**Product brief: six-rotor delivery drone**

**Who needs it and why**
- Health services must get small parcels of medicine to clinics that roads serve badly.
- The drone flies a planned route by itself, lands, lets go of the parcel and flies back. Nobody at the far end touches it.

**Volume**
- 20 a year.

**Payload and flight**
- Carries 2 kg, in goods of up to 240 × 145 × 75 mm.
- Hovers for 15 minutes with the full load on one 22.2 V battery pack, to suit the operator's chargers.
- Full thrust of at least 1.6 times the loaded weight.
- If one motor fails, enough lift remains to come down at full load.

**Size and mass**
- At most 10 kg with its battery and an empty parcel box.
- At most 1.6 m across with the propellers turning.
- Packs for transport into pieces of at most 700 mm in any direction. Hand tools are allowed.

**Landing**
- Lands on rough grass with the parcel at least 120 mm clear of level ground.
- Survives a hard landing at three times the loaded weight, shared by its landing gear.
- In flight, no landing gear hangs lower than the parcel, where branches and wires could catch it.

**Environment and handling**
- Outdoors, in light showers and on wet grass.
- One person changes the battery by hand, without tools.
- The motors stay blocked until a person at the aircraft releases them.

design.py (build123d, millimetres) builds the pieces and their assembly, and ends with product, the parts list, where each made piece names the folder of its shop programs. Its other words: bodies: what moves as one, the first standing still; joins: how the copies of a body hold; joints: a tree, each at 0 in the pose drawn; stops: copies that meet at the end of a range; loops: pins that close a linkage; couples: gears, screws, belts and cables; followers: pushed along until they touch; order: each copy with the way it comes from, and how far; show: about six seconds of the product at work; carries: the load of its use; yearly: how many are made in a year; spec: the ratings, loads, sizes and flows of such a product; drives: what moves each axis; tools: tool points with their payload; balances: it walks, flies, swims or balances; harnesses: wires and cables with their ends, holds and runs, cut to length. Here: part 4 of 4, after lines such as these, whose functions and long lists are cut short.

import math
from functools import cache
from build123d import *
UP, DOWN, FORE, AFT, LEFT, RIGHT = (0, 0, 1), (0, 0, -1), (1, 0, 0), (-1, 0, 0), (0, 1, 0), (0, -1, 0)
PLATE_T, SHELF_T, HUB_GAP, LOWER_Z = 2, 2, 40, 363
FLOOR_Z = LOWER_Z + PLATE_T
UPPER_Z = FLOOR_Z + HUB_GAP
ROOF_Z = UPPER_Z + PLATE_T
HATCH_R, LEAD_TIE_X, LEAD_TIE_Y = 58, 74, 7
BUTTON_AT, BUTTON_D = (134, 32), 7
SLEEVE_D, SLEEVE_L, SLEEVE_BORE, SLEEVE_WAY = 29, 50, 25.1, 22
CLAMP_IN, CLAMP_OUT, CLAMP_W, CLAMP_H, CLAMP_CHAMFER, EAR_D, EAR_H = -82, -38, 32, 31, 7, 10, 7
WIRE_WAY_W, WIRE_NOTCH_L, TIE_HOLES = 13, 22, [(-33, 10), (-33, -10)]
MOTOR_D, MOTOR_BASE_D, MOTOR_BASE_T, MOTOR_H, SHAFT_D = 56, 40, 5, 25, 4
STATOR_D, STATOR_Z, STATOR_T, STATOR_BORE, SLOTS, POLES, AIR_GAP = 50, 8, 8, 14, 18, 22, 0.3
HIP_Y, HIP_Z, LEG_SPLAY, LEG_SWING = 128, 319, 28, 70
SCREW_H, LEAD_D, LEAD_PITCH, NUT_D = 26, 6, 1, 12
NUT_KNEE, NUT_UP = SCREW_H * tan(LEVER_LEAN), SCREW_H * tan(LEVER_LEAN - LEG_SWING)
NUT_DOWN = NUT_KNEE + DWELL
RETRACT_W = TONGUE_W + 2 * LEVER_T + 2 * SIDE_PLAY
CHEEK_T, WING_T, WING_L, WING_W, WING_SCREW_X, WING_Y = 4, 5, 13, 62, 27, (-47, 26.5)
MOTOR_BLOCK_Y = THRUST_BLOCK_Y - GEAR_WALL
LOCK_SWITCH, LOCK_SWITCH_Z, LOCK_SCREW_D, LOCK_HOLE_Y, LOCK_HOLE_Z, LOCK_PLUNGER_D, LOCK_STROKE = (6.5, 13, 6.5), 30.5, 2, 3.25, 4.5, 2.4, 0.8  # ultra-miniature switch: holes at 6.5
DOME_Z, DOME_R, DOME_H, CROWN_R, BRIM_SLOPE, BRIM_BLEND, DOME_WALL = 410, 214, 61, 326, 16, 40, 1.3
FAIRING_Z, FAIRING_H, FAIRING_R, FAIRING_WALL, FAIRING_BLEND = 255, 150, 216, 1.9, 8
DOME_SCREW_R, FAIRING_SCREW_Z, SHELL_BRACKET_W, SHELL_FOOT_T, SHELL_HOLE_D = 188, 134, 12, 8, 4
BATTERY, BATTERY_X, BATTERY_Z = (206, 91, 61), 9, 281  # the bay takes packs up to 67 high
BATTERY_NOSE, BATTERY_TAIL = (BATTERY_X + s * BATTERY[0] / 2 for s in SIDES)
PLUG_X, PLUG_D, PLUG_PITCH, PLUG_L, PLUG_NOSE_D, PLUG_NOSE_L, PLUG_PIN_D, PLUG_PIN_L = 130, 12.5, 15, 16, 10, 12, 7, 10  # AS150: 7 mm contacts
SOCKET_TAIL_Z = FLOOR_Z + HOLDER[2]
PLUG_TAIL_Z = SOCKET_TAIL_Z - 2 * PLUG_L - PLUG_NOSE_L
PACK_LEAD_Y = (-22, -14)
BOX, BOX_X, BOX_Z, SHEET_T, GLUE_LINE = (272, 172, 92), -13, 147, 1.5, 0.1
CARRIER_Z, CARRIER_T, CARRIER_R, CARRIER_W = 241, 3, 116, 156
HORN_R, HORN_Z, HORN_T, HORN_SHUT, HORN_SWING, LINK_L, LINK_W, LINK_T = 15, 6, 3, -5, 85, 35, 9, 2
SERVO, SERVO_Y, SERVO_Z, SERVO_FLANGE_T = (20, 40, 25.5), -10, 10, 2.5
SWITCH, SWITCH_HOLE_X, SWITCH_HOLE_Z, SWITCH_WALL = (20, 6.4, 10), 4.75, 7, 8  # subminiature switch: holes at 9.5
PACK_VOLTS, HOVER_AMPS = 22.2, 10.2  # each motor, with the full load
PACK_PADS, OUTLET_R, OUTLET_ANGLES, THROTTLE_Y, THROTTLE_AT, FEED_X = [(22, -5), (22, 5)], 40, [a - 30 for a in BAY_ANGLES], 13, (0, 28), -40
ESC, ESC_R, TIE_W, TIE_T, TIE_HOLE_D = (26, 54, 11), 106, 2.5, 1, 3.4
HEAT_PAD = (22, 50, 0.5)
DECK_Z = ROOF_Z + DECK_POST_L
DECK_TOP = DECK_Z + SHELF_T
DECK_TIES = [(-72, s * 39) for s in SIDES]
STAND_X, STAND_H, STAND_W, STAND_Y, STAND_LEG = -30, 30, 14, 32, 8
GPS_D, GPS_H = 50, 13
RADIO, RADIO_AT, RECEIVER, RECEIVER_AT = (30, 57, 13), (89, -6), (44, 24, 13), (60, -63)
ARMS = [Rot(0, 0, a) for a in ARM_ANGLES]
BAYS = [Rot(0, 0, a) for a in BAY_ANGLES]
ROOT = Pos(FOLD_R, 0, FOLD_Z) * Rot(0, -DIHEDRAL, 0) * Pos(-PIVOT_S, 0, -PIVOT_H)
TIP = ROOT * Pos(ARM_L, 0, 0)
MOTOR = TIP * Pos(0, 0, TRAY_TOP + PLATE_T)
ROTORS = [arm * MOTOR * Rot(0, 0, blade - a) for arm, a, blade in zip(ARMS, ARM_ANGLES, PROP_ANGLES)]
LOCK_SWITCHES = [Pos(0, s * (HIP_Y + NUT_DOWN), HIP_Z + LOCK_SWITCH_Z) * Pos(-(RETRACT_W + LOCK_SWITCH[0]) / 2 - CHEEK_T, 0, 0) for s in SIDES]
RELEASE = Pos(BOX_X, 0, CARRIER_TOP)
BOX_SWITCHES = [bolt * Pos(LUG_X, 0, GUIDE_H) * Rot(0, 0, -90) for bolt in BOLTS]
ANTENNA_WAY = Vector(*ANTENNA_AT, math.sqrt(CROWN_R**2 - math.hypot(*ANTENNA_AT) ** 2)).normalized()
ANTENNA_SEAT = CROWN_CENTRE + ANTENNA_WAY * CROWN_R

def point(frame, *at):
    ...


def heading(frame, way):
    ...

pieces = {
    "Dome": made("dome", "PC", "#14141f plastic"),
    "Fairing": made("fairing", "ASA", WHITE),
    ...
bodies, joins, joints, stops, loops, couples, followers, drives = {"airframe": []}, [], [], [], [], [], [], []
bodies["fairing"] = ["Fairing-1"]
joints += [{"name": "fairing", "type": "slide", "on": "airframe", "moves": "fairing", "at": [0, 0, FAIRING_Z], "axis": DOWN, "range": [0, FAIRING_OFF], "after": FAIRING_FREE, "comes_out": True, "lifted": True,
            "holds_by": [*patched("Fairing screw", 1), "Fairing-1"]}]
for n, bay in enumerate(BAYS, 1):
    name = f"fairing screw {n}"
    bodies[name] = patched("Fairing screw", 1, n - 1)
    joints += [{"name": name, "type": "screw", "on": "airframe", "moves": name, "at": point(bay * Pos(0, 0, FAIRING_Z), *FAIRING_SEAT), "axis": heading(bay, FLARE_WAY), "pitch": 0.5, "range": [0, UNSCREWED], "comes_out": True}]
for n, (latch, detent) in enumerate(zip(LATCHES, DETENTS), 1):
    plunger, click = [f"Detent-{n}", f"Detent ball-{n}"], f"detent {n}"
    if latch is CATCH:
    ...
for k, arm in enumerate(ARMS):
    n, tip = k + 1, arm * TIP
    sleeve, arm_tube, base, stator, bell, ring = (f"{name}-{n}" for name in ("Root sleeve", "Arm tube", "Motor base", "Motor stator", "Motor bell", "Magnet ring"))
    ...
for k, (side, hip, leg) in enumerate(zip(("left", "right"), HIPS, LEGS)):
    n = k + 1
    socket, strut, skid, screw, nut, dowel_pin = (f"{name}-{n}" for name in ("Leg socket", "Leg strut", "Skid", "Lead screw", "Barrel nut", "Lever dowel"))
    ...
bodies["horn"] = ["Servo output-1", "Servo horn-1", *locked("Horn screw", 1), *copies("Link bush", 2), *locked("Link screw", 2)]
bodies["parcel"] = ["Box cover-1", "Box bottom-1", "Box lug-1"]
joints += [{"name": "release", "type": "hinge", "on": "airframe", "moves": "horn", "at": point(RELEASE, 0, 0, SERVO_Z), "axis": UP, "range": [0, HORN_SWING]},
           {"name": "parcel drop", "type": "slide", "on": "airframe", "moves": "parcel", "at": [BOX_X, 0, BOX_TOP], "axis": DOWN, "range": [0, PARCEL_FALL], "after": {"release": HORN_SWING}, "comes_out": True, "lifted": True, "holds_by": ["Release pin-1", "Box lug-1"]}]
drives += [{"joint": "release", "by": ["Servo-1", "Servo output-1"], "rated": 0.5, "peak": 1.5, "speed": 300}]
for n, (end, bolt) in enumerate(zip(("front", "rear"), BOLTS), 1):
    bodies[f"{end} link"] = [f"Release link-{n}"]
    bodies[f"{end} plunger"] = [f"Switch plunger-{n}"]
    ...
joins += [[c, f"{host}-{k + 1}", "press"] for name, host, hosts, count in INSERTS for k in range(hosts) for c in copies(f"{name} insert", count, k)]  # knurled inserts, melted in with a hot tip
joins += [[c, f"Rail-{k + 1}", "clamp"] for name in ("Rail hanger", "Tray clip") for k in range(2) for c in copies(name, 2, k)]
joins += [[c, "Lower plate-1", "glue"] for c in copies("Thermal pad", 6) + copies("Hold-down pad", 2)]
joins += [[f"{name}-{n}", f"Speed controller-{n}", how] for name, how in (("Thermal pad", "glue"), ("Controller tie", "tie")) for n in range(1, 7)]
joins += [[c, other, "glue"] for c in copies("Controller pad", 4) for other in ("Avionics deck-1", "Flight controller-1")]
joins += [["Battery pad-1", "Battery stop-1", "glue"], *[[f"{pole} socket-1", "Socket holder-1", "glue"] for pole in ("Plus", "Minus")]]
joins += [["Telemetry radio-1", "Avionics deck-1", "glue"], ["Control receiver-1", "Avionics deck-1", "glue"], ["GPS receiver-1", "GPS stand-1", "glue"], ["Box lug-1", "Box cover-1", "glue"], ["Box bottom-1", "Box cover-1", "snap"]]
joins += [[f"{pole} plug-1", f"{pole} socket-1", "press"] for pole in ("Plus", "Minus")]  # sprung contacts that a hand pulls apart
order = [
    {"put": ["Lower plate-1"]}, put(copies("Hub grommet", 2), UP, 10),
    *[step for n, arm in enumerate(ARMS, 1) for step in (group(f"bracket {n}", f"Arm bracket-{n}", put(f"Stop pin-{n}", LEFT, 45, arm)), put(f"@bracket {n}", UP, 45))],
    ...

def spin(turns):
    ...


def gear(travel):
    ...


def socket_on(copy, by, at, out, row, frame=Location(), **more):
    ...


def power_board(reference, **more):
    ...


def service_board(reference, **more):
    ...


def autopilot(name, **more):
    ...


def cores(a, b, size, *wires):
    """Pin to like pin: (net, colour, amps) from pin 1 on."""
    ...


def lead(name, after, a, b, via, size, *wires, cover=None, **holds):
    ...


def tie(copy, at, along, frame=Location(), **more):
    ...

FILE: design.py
# Rails
#   PACK   22.2 V, 62 A in hover, 180 A for seconds: battery, AS150 anti-spark plug, AWG8, power board J1 and J2; unplugging it isolates everything
#          the pack's plus is a female and its minus a male contact, both shrouded, so they can't be touched, or crossed at their sockets;
#          they do fit each other, which would short the pack, so one keyed plug must replace the two
#          neither a fuse nor a cut-off lies in the lift circuit, since tripping would drop the aircraft
#   VBAT   the same behind the 0.2 milliohm shunt: six XT60 outlets, 10 A each in hover and 30 A at most
#   VSERV  22.2 V, 0.3 A, fused at 2 A: power board F1 and J16, service feed, service board J1; it feeds +5V alone
#   VACT   22.2 V, 0.9 A, fused at 2 A: power board F2, the same way; it feeds +6V alone
#   +5V    TPS5430, 3 A: only the autopilot, and through it both radios and the satellite receiver
#   +6V    TPS5430, 3 A: release servo, both retract motors and +3V3
#   +3V3   AMS1117, 0.1 A: the ATtiny1616, at the autopilot's logic level, and the buzzer; the encoders behind a resettable fuse (VENC)
# Loads and inputs
#   Lift motors 1 to 6: a 40 A speed controller each, sensorless, no brake; motor lead, controller supply, throttle lead
#   Retract motors, Hall encoders and lock switches: DRV8848 bridges limited to 1 A; the ATtiny1616 homes each leg on its switch and counts from there; retract leads, J4 and J5
#   Release servo and box switches, the two in series: service board J6 and J7; carrier harness and box switch link
#   Pack current and voltage: INA169 and divider; service feed, then autopilot power lead
#   Safety switch: its lead goes to the autopilot, which blocks all six throttle outputs and the actuators until it is pressed
HUB_WIRED, DECK_WIRED, SIGNAL = "Switch nut-1", "@deck", 0.01
ESC_Z = FLOOR_Z + HEAT_PAD[2] + ESC[2] / 2
harnesses = []

for n, (arm, bay, outlet) in enumerate(zip(ARMS, BAYS, [Rot(0, 0, a) for a in OUTLET_ANGLES]), 1):
    esc, numbered = f"Speed controller-{n}", {"keyed": "numbered sleeve, and only its own socket is within reach"}
    harnesses += [
        {"name": f"Motor lead {n}", "after": f"Arm pin clip-{2 * n}",
         "ends": {"motor": socket_on(f"Motor base-{n}", "lead", (-MOTOR_BASE_D / 2, 0, 0.5), (-1, 0, -0.5), LEFT, arm * MOTOR, pitch=3),
                  "esc": socket_on(esc, "MR60", (ESC_R, ESC[1] / 2, ESC_Z), LEFT, FORE, bay, fitted_in_place=True, **numbered)},
         "holds": {"tie": tie(f"Motor plate-{n}", (TIE_HOLES[0][0], 0, -4), (-1, 0, -0.1), arm * MOTOR, after=f"@motor {n}")},
         "runs": [["motor", 14.5, point(arm * MOTOR, -27, 0, -2.5), "tie"], {"via": ["tie", 368, point(arm * TIP, CLAMP_IN, 0, 0), point(arm * ROOT, SLEEVE_L, 0, -4), point(arm * ROOT, 0, 0, -4), point(arm, 125, -3, 375), "esc"], "cover": "braid"}],
         "wires": cores("motor", "esc", "AWG16 silicone", *[(f"{phase}{n}", colour, 13) for phase, colour in zip("UVW", ("black", "red", "yellow"))])},
        lead(f"Controller supply {n}", HUB_WIRED, power_board(f"J{n + 2}", **numbered), socket_on(esc, "lead", (ESC_R + 2, -ESC[1] / 2, ESC_Z), RIGHT, AFT, bay, pitch=5),
             [70, point(outlet, 98, 1, 375), point(outlet, 112, 14, 372)], "AWG14 silicone", ("GND", "black", HOVER_AMPS), ("VBAT", "red", HOVER_AMPS)),
        lead(f"Throttle lead {n}", HUB_WIRED, power_board(f"J{n + 8}", **numbered), socket_on(esc, "lead", (ESC_R - 9, -ESC[1] / 2, ESC_Z), RIGHT, AFT, bay, pitch=1.2),
             [60, point(outlet, 90, 11, 370), point(outlet, 99, 16, 369)], "AWG26", (f"PWM{n}", "white", SIGNAL), ("GND", "black", SIGNAL), cover="twisted")]

# The main leads run together, so that their fields cancel at the compass, in a braid that keeps the hatch's edge off their insulation
POLES = [("Plus", "PACK", "red", -PLUG_PITCH / 2), ("Minus", "GND", "black", PLUG_PITCH / 2)]
PACK_AMPS, PAIR_Z = 6 * HOVER_AMPS + 1, UPPER_Z - 6.5
harnesses += [
    {"name": "Main leads", "after": HUB_WIRED,
     "ends": {"j1": power_board("J1", out=UP), "j2": power_board("J2", out=UP), **{name: socket_on(f"{name} socket-1", "solder", (PLUG_X, y, SOCKET_TAIL_Z), UP, LEFT) for name, _, _, y in POLES}},
     "holds": {"meet": {"at": [46, 0, PAIR_Z], "along": FORE}, "web": tie("Upper plate-1", (LEAD_TIE_X, 0, PAIR_Z), FORE, after="@upper plate"), "part": {"at": [96, 0, PAIR_Z], "along": FORE}},
     "runs": [["j1", 39, "meet"], ["j2", 39, "meet"], {"via": ["meet", 28, "web", 22, "part"], "cover": "braid"}, *[["part", 48, [116, 0.8 * y, PAIR_Z], name] for name, _, _, y in POLES]],
     "wires": [[net, f"j{n}.1", f"{name}.1", f"AWG8 silicone {colour}", PACK_AMPS] for n, (name, net, colour, _) in enumerate(POLES, 1)]}]

# The two pack leads come with the battery and only get their plugs here
for (name, net, colour, y), root, length in zip(POLES, PACK_LEAD_Y, (59, 65)):
    harnesses += [lead(f"{name} pack lead", "Plus plug-1", socket_on("Battery-1", "lead", (BATTERY_NOSE, root, BATTERY_Z + 8), FORE, LEFT),
                       socket_on(f"{name} socket-1", "solder", (PLUG_X, y, PLUG_TAIL_Z), DOWN, LEFT, drawn=f"{name} plug-1", keyed="opposite genders"),
                       [length, [PLUG_X, (y + 2 * root) / 3, 303]], "AWG8 silicone", (net, colour, PACK_AMPS))]

ROOF_RUN_Z = ROOF_Z + 2

for n, (side, s, reference) in enumerate((("Left", 1, "J4"), ("Right", -1, "J5")), 1):
    nets = [(f"{side[0]}_M1", "red", 0.4), ("VENC", "blue", 0.02), (f"{side[0]}_A", "yellow", SIGNAL), (f"{side[0]}_B", "green", SIGNAL), ("GND", "black", 0.02), (f"{side[0]}_M2", "white", 0.4)]
    harnesses += [
        {"name": f"{side} retract lead", "after": DECK_WIRED,
         "ends": {"motor": socket_on(f"Gear motor-{n}", "lead", (-8, s * (HIP_Y + MOTOR_BLOCK_Y - 27.5), HIP_Z + SCREW_H), AFT, UP, pitch=1),
                  "switch": socket_on(f"Lock switch-{n}", "lead", (0, -s * LOCK_SWITCH[1] / 2, LOCK_HOLE_Z), (0, -s, 0), UP, LOCK_SWITCHES[n - 1], pitch=1.2),
                  "board": service_board(reference, keyed="each reaches only its own side")},
         "holds": {"cheek": {"by": "tape", "on": ("Mirrored cheek-1", "Retract cheek-2")[n - 1], "at": [-RETRACT_W / 2 - CHEEK_T - 1.5, s * (HIP_Y - 10), 353], "along": [0, -s, 0]},
                   "fork": {"at": [-32, s * 60, 354], "along": [-0.4, s * 0.3, 1]}, "edge": tie("Avionics deck-1", (DECK_TIES[0][0], s * 46, DECK_Z + 1), AFT)},
         "runs": [["motor", 29, "fork"], {"via": ["switch", 29, "cheek", 75, [-22, s * 80, 346], [-28, s * 62, 344], "fork"], "cover": "twisted"},
                  {"via": ["fork", 105, [-36, s * 61, LOWER_Z], [-36, s * 61, UPPER_Z], [-44, s * 60, 415], "edge", 50, [-85, s * 60, 420], [-96, s * 55, 426], "board"], "cover": "sleeve"}],
         "wires": cores("motor", "board", "AWG26", *nets) + [[f"{side[0]}_LOCK", "switch.1", "board.7", "AWG28 grey", SIGNAL], ["GND", "switch.2", "board.8", "AWG28 black", SIGNAL]]}]

harnesses += [
    {"name": "Carrier", "after": DECK_WIRED,
     "ends": {"servo": socket_on("Servo-1", "lead", (0, SERVO_Y + SERVO[1] / 2, SERVO_Z + 21), LEFT, FORE, RELEASE, pitch=1.6),
              "front": socket_on("Box switch-1", "solder", (-4, -1.5, SWITCH[2] + 2), RIGHT, FORE, BOX_SWITCHES[0], after="Switch screw-2"),
              "rear": socket_on("Box switch-2", "solder", (4, -1.5, SWITCH[2] + 2), RIGHT, FORE, BOX_SWITCHES[1], after="Switch screw-4"),
              "j6": service_board("J6"), "j7": service_board("J7")},
     "holds": {"bridge": {"by": "tape", "on": "Servo bridge-1", "at": [BOX_X, 26, 260.8], "along": AFT, "after": "@guide 2"}, "fork": {"at": [-48, 52, 268], "along": [-0.3, 1, 0.3]}, "low": tie("Carrier post-3", (-53.5, 63, 295), UP), "high": tie("Carrier post-3", (-53.5, 63, 330), UP),
               "roof": {"by": "tape", "on": "Upper plate-1", "at": [-62, 76, ROOF_RUN_Z + 0.5], "along": AFT}, "split": {"at": [-78, 74, 424], "along": [-0.3, -0.6, 0.7]}},
     "runs": [{"via": ["servo", 60, "fork"], "cover": "bonded"}, ["rear", 77, "fork"], ["front", 90, [50, 9, 270], "bridge", 48, "fork"],
              {"via": ["fork", 32, "low", 36, "high", 115, [-39, 67, LOWER_Z], [-38, 67, UPPER_Z], [-46, 71, 415], "roof", 25, "split"], "cover": "sleeve"}, ["split", 20, "j6"], ["split", 35, "j7"]],
     "wires": cores("servo", "j6", "AWG22", ("SERVO", "orange", SIGNAL), ("+6V", "red", 0.8), ("GND", "brown", 0.8)) + [["BOX", "rear.1", "j7.1", "AWG26 grey", SIGNAL], ["GND", "front.1", "j7.2", "AWG26 black", SIGNAL]]},
    lead("Box switch link", "@guide 2", socket_on("Box switch-1", "solder", (4, -1.5, SWITCH[2] + 2), RIGHT, FORE, BOX_SWITCHES[0]), socket_on("Box switch-2", "solder", (-4, -1.5, SWITCH[2] + 2), RIGHT, FORE, BOX_SWITCHES[1]),
         [97, [50, -12, 270], "bridge", 97, [-72, -14, 270]], "AWG26", ("BOX_LINK", "grey", SIGNAL), bridge={"by": "tape", "on": "Servo bridge-1", "at": [BOX_X, -45, 260.8], "along": AFT}),
    lead("Service feed", HUB_WIRED, power_board("J16"), service_board("J1", after=DECK_WIRED), [95, [-48, 0, UPPER_Z], [-48, 0, 436], [-56, 0, 446]], "AWG22",
         ("VACT", "orange", 0.9), ("GND", "black", 0.6), ("CURRENT", "yellow", SIGNAL), ("VOLTAGE", "white", SIGNAL), ("GND", "black", 0.6), ("VSERV", "red", 0.3)),
    lead("Throttle trunk", HUB_WIRED, power_board("J15"), autopilot("motors", after=DECK_WIRED), [72, [0, 38, 400], [0, 41, DECK_TOP], [0, 38, 430]], "AWG28",
         *[(f"PWM{n}", "white", SIGNAL) for n in range(1, 7)], ("GND", "black", 6 * SIGNAL), cover="sleeve"),
    lead("Safety switch lead", HUB_WIRED, socket_on("Safety switch-1", "solder", (*BUTTON_AT, FLOOR_Z + 14), UP, FORE, pitch=5), autopilot("switch", after=DECK_WIRED),
         [50, [128, 31, 397], "web", 88, [62, 24, 399], [50, 19, 406], [56, 17, 424]], "AWG28", ("SAFETY", "blue", SIGNAL), ("GND", "black", SIGNAL), cover="twisted",
         web=tie("Upper plate-1", (100, 28, UPPER_Z - 1), AFT, after="@upper plate")),
    lead("Autopilot power", "Flight controller-1", service_board("J2"), autopilot("power", keyed="red sleeve"), [36, [-61, 15, 443], [-53, 15, 438]], "AWG26",
         *[("+5V", "red", 0.5)] * 2, ("CURRENT", "yellow", SIGNAL), ("VOLTAGE", "white", SIGNAL), *[("GND", "black", 0.5)] * 2),
    lead("Autopilot outputs", "Flight controller-1", service_board("J3"), autopilot("aux"), [36, [-61, -15, 443], [-53, -15, 438]], "AWG28",
         *[(net, "white", SIGNAL) for net in ("GEAR", "DROP", "LOADED", "TONE")], ("GND", "black", SIGNAL)),
    lead("Satellite lead", "@stand", socket_on("GPS receiver-1", "lead", (GPS_D / 2, 0, 3), FORE, LEFT, Pos(STAND_X, 0, DECK_TOP + STAND_H) * Rot(0, 0, -50), pitch=0.8), autopilot("gps", keyed="only this socket is within reach"),
         [52, [-3, -36, 446], [-3, -40, 436]], "AWG28", ("+5V", "red", 0.06), *[(net, "white", SIGNAL) for net in ("GPS_RX", "GPS_TX", "SCL", "SDA")], ("GND", "black", 0.06), cover="braid"),
    lead("Control lead", "Control receiver-1", autopilot("rc"), socket_on("Control receiver-1", "JST GH 3", (0, RECEIVER[1] / 2, RECEIVER[2] / 2), LEFT, FORE, Pos(*RECEIVER_AT, DECK_TOP)),
         [48, [60, -24, 432]], "AWG28", ("+5V", "red", 0.1), ("SBUS", "white", SIGNAL), ("GND", "black", 0.1), cover="twisted"),
    lead("Telemetry lead", "Control receiver-1", autopilot("telemetry", keyed="a straight lead that works either way round"), socket_on("Telemetry radio-1", "JST GH 4", (-RADIO[0] / 2, 0, RADIO[2] / 2), AFT, LEFT, Pos(*RADIO_AT, DECK_TOP)),
         [35, [57, -4, 436]], "AWG28", ("+5V", "red", 0.2), ("TX>RX", "yellow", SIGNAL), ("RX>TX", "green", SIGNAL), ("GND", "black", 0.2), cover="twisted"),
    {"name": "Antenna lead", "after": DECK_WIRED,
     "ends": {"radio": socket_on("Telemetry radio-1", "SMA", (0, RADIO[1] / 2 + 5, RADIO[2] / 2), LEFT, FORE, Pos(*RADIO_AT, DECK_TOP)),
              "dome": socket_on("Antenna bulkhead-1", "SMA", ANTENNA_SEAT - ANTENNA_WAY * (DOME_WALL + 7), -ANTENNA_WAY, ANTENNA_WAY.cross(Vector(UP)), Pos(0, 0, DOME_Z))},
     "runs": [["radio", 130, [82, 66, 424], [55, 74, 423], [34, 62, 423], [42, 46, 427], "dome"]],
     "cables": [{"kind": "RG178 coax", "d": 1.8, "from": "radio", "to": "dome", "amps": 0.1}]},
    {"name": "Receiver aerial", "after": "Fairing-1",  # its tip hangs out over the fairing's lip
     "ends": {"receiver": socket_on("Control receiver-1", "lead", (-12, -RECEIVER[1] / 2, 4), RIGHT, FORE, Pos(*RECEIVER_AT, DECK_TOP)),
              "tip": {"by": "open", "at": point(BAYS[5], 229, -25, 396), "out": heading(BAYS[5], (-0.2, 0.7, 0.7))}},
     "holds": {"bracket": {"by": "tape", "on": "Shell bracket-6", "at": point(BAYS[5], 186, -SHELL_BRACKET_W / 2 - 0.8, ROOF_Z + 2), "along": heading(BAYS[5], FORE)}},
     "runs": [["receiver", 105, "bracket", 60, point(BAYS[5], FAIRING_R - 2, -8, ROOF_Z + 0.7), "tip"]],
     "cables": [{"kind": "white micro coax", "d": 1.13, "from": "receiver", "to": "tip", "amps": SIGNAL}]},
]

product = {
    "name": "Six-rotor delivery drone",
    "yearly": 20,
    "pieces": pieces,
    "bodies": bodies,
    "joins": joins,
    "joints": joints,
    "stops": stops,
    "loops": loops,
    "couples": couples,
    "followers": followers,
    "drives": drives,
    "tools": [{"on": "Carrier plate-1", "at": [BOX_X, 0, CARRIER_Z], "payload_kg": 2}],
    "balances": True,
    "harnesses": harnesses,
    "order": order,
    "carries": [{"on": ["Box bottom-1"], "newtons": 20}],
    "spec": {"grams": 9400, "volts": 22.2, "watts": 1390, "run_hours": 0.25, "use": "outdoor", "rpm": 4600,
             "loads": [{"on": "Motor base-1", "newtons": 33, "way": heading(ROTORS[0], UP)}, {"on": "Box lug-1", "newtons": 60, "way": DOWN}]},
    "show": [{"move": spin(2), "seconds": 0.8, "steady": True},
             {"move": spin(7) | gear(NUT_UP - NUT_DOWN), "seconds": 1.6, "steady": True},
             {"move": spin(9), "seconds": 0.6, "steady": True},
             {"move": spin(14) | gear(0), "seconds": 1.6, "steady": True},
             {"move": spin(15) | {"release": HORN_SWING}, "seconds": 0.6, "steady": True},
             {"move": spin(16) | {"parcel drop": BOX_Z}, "seconds": 0.8, "steady": True}],
}
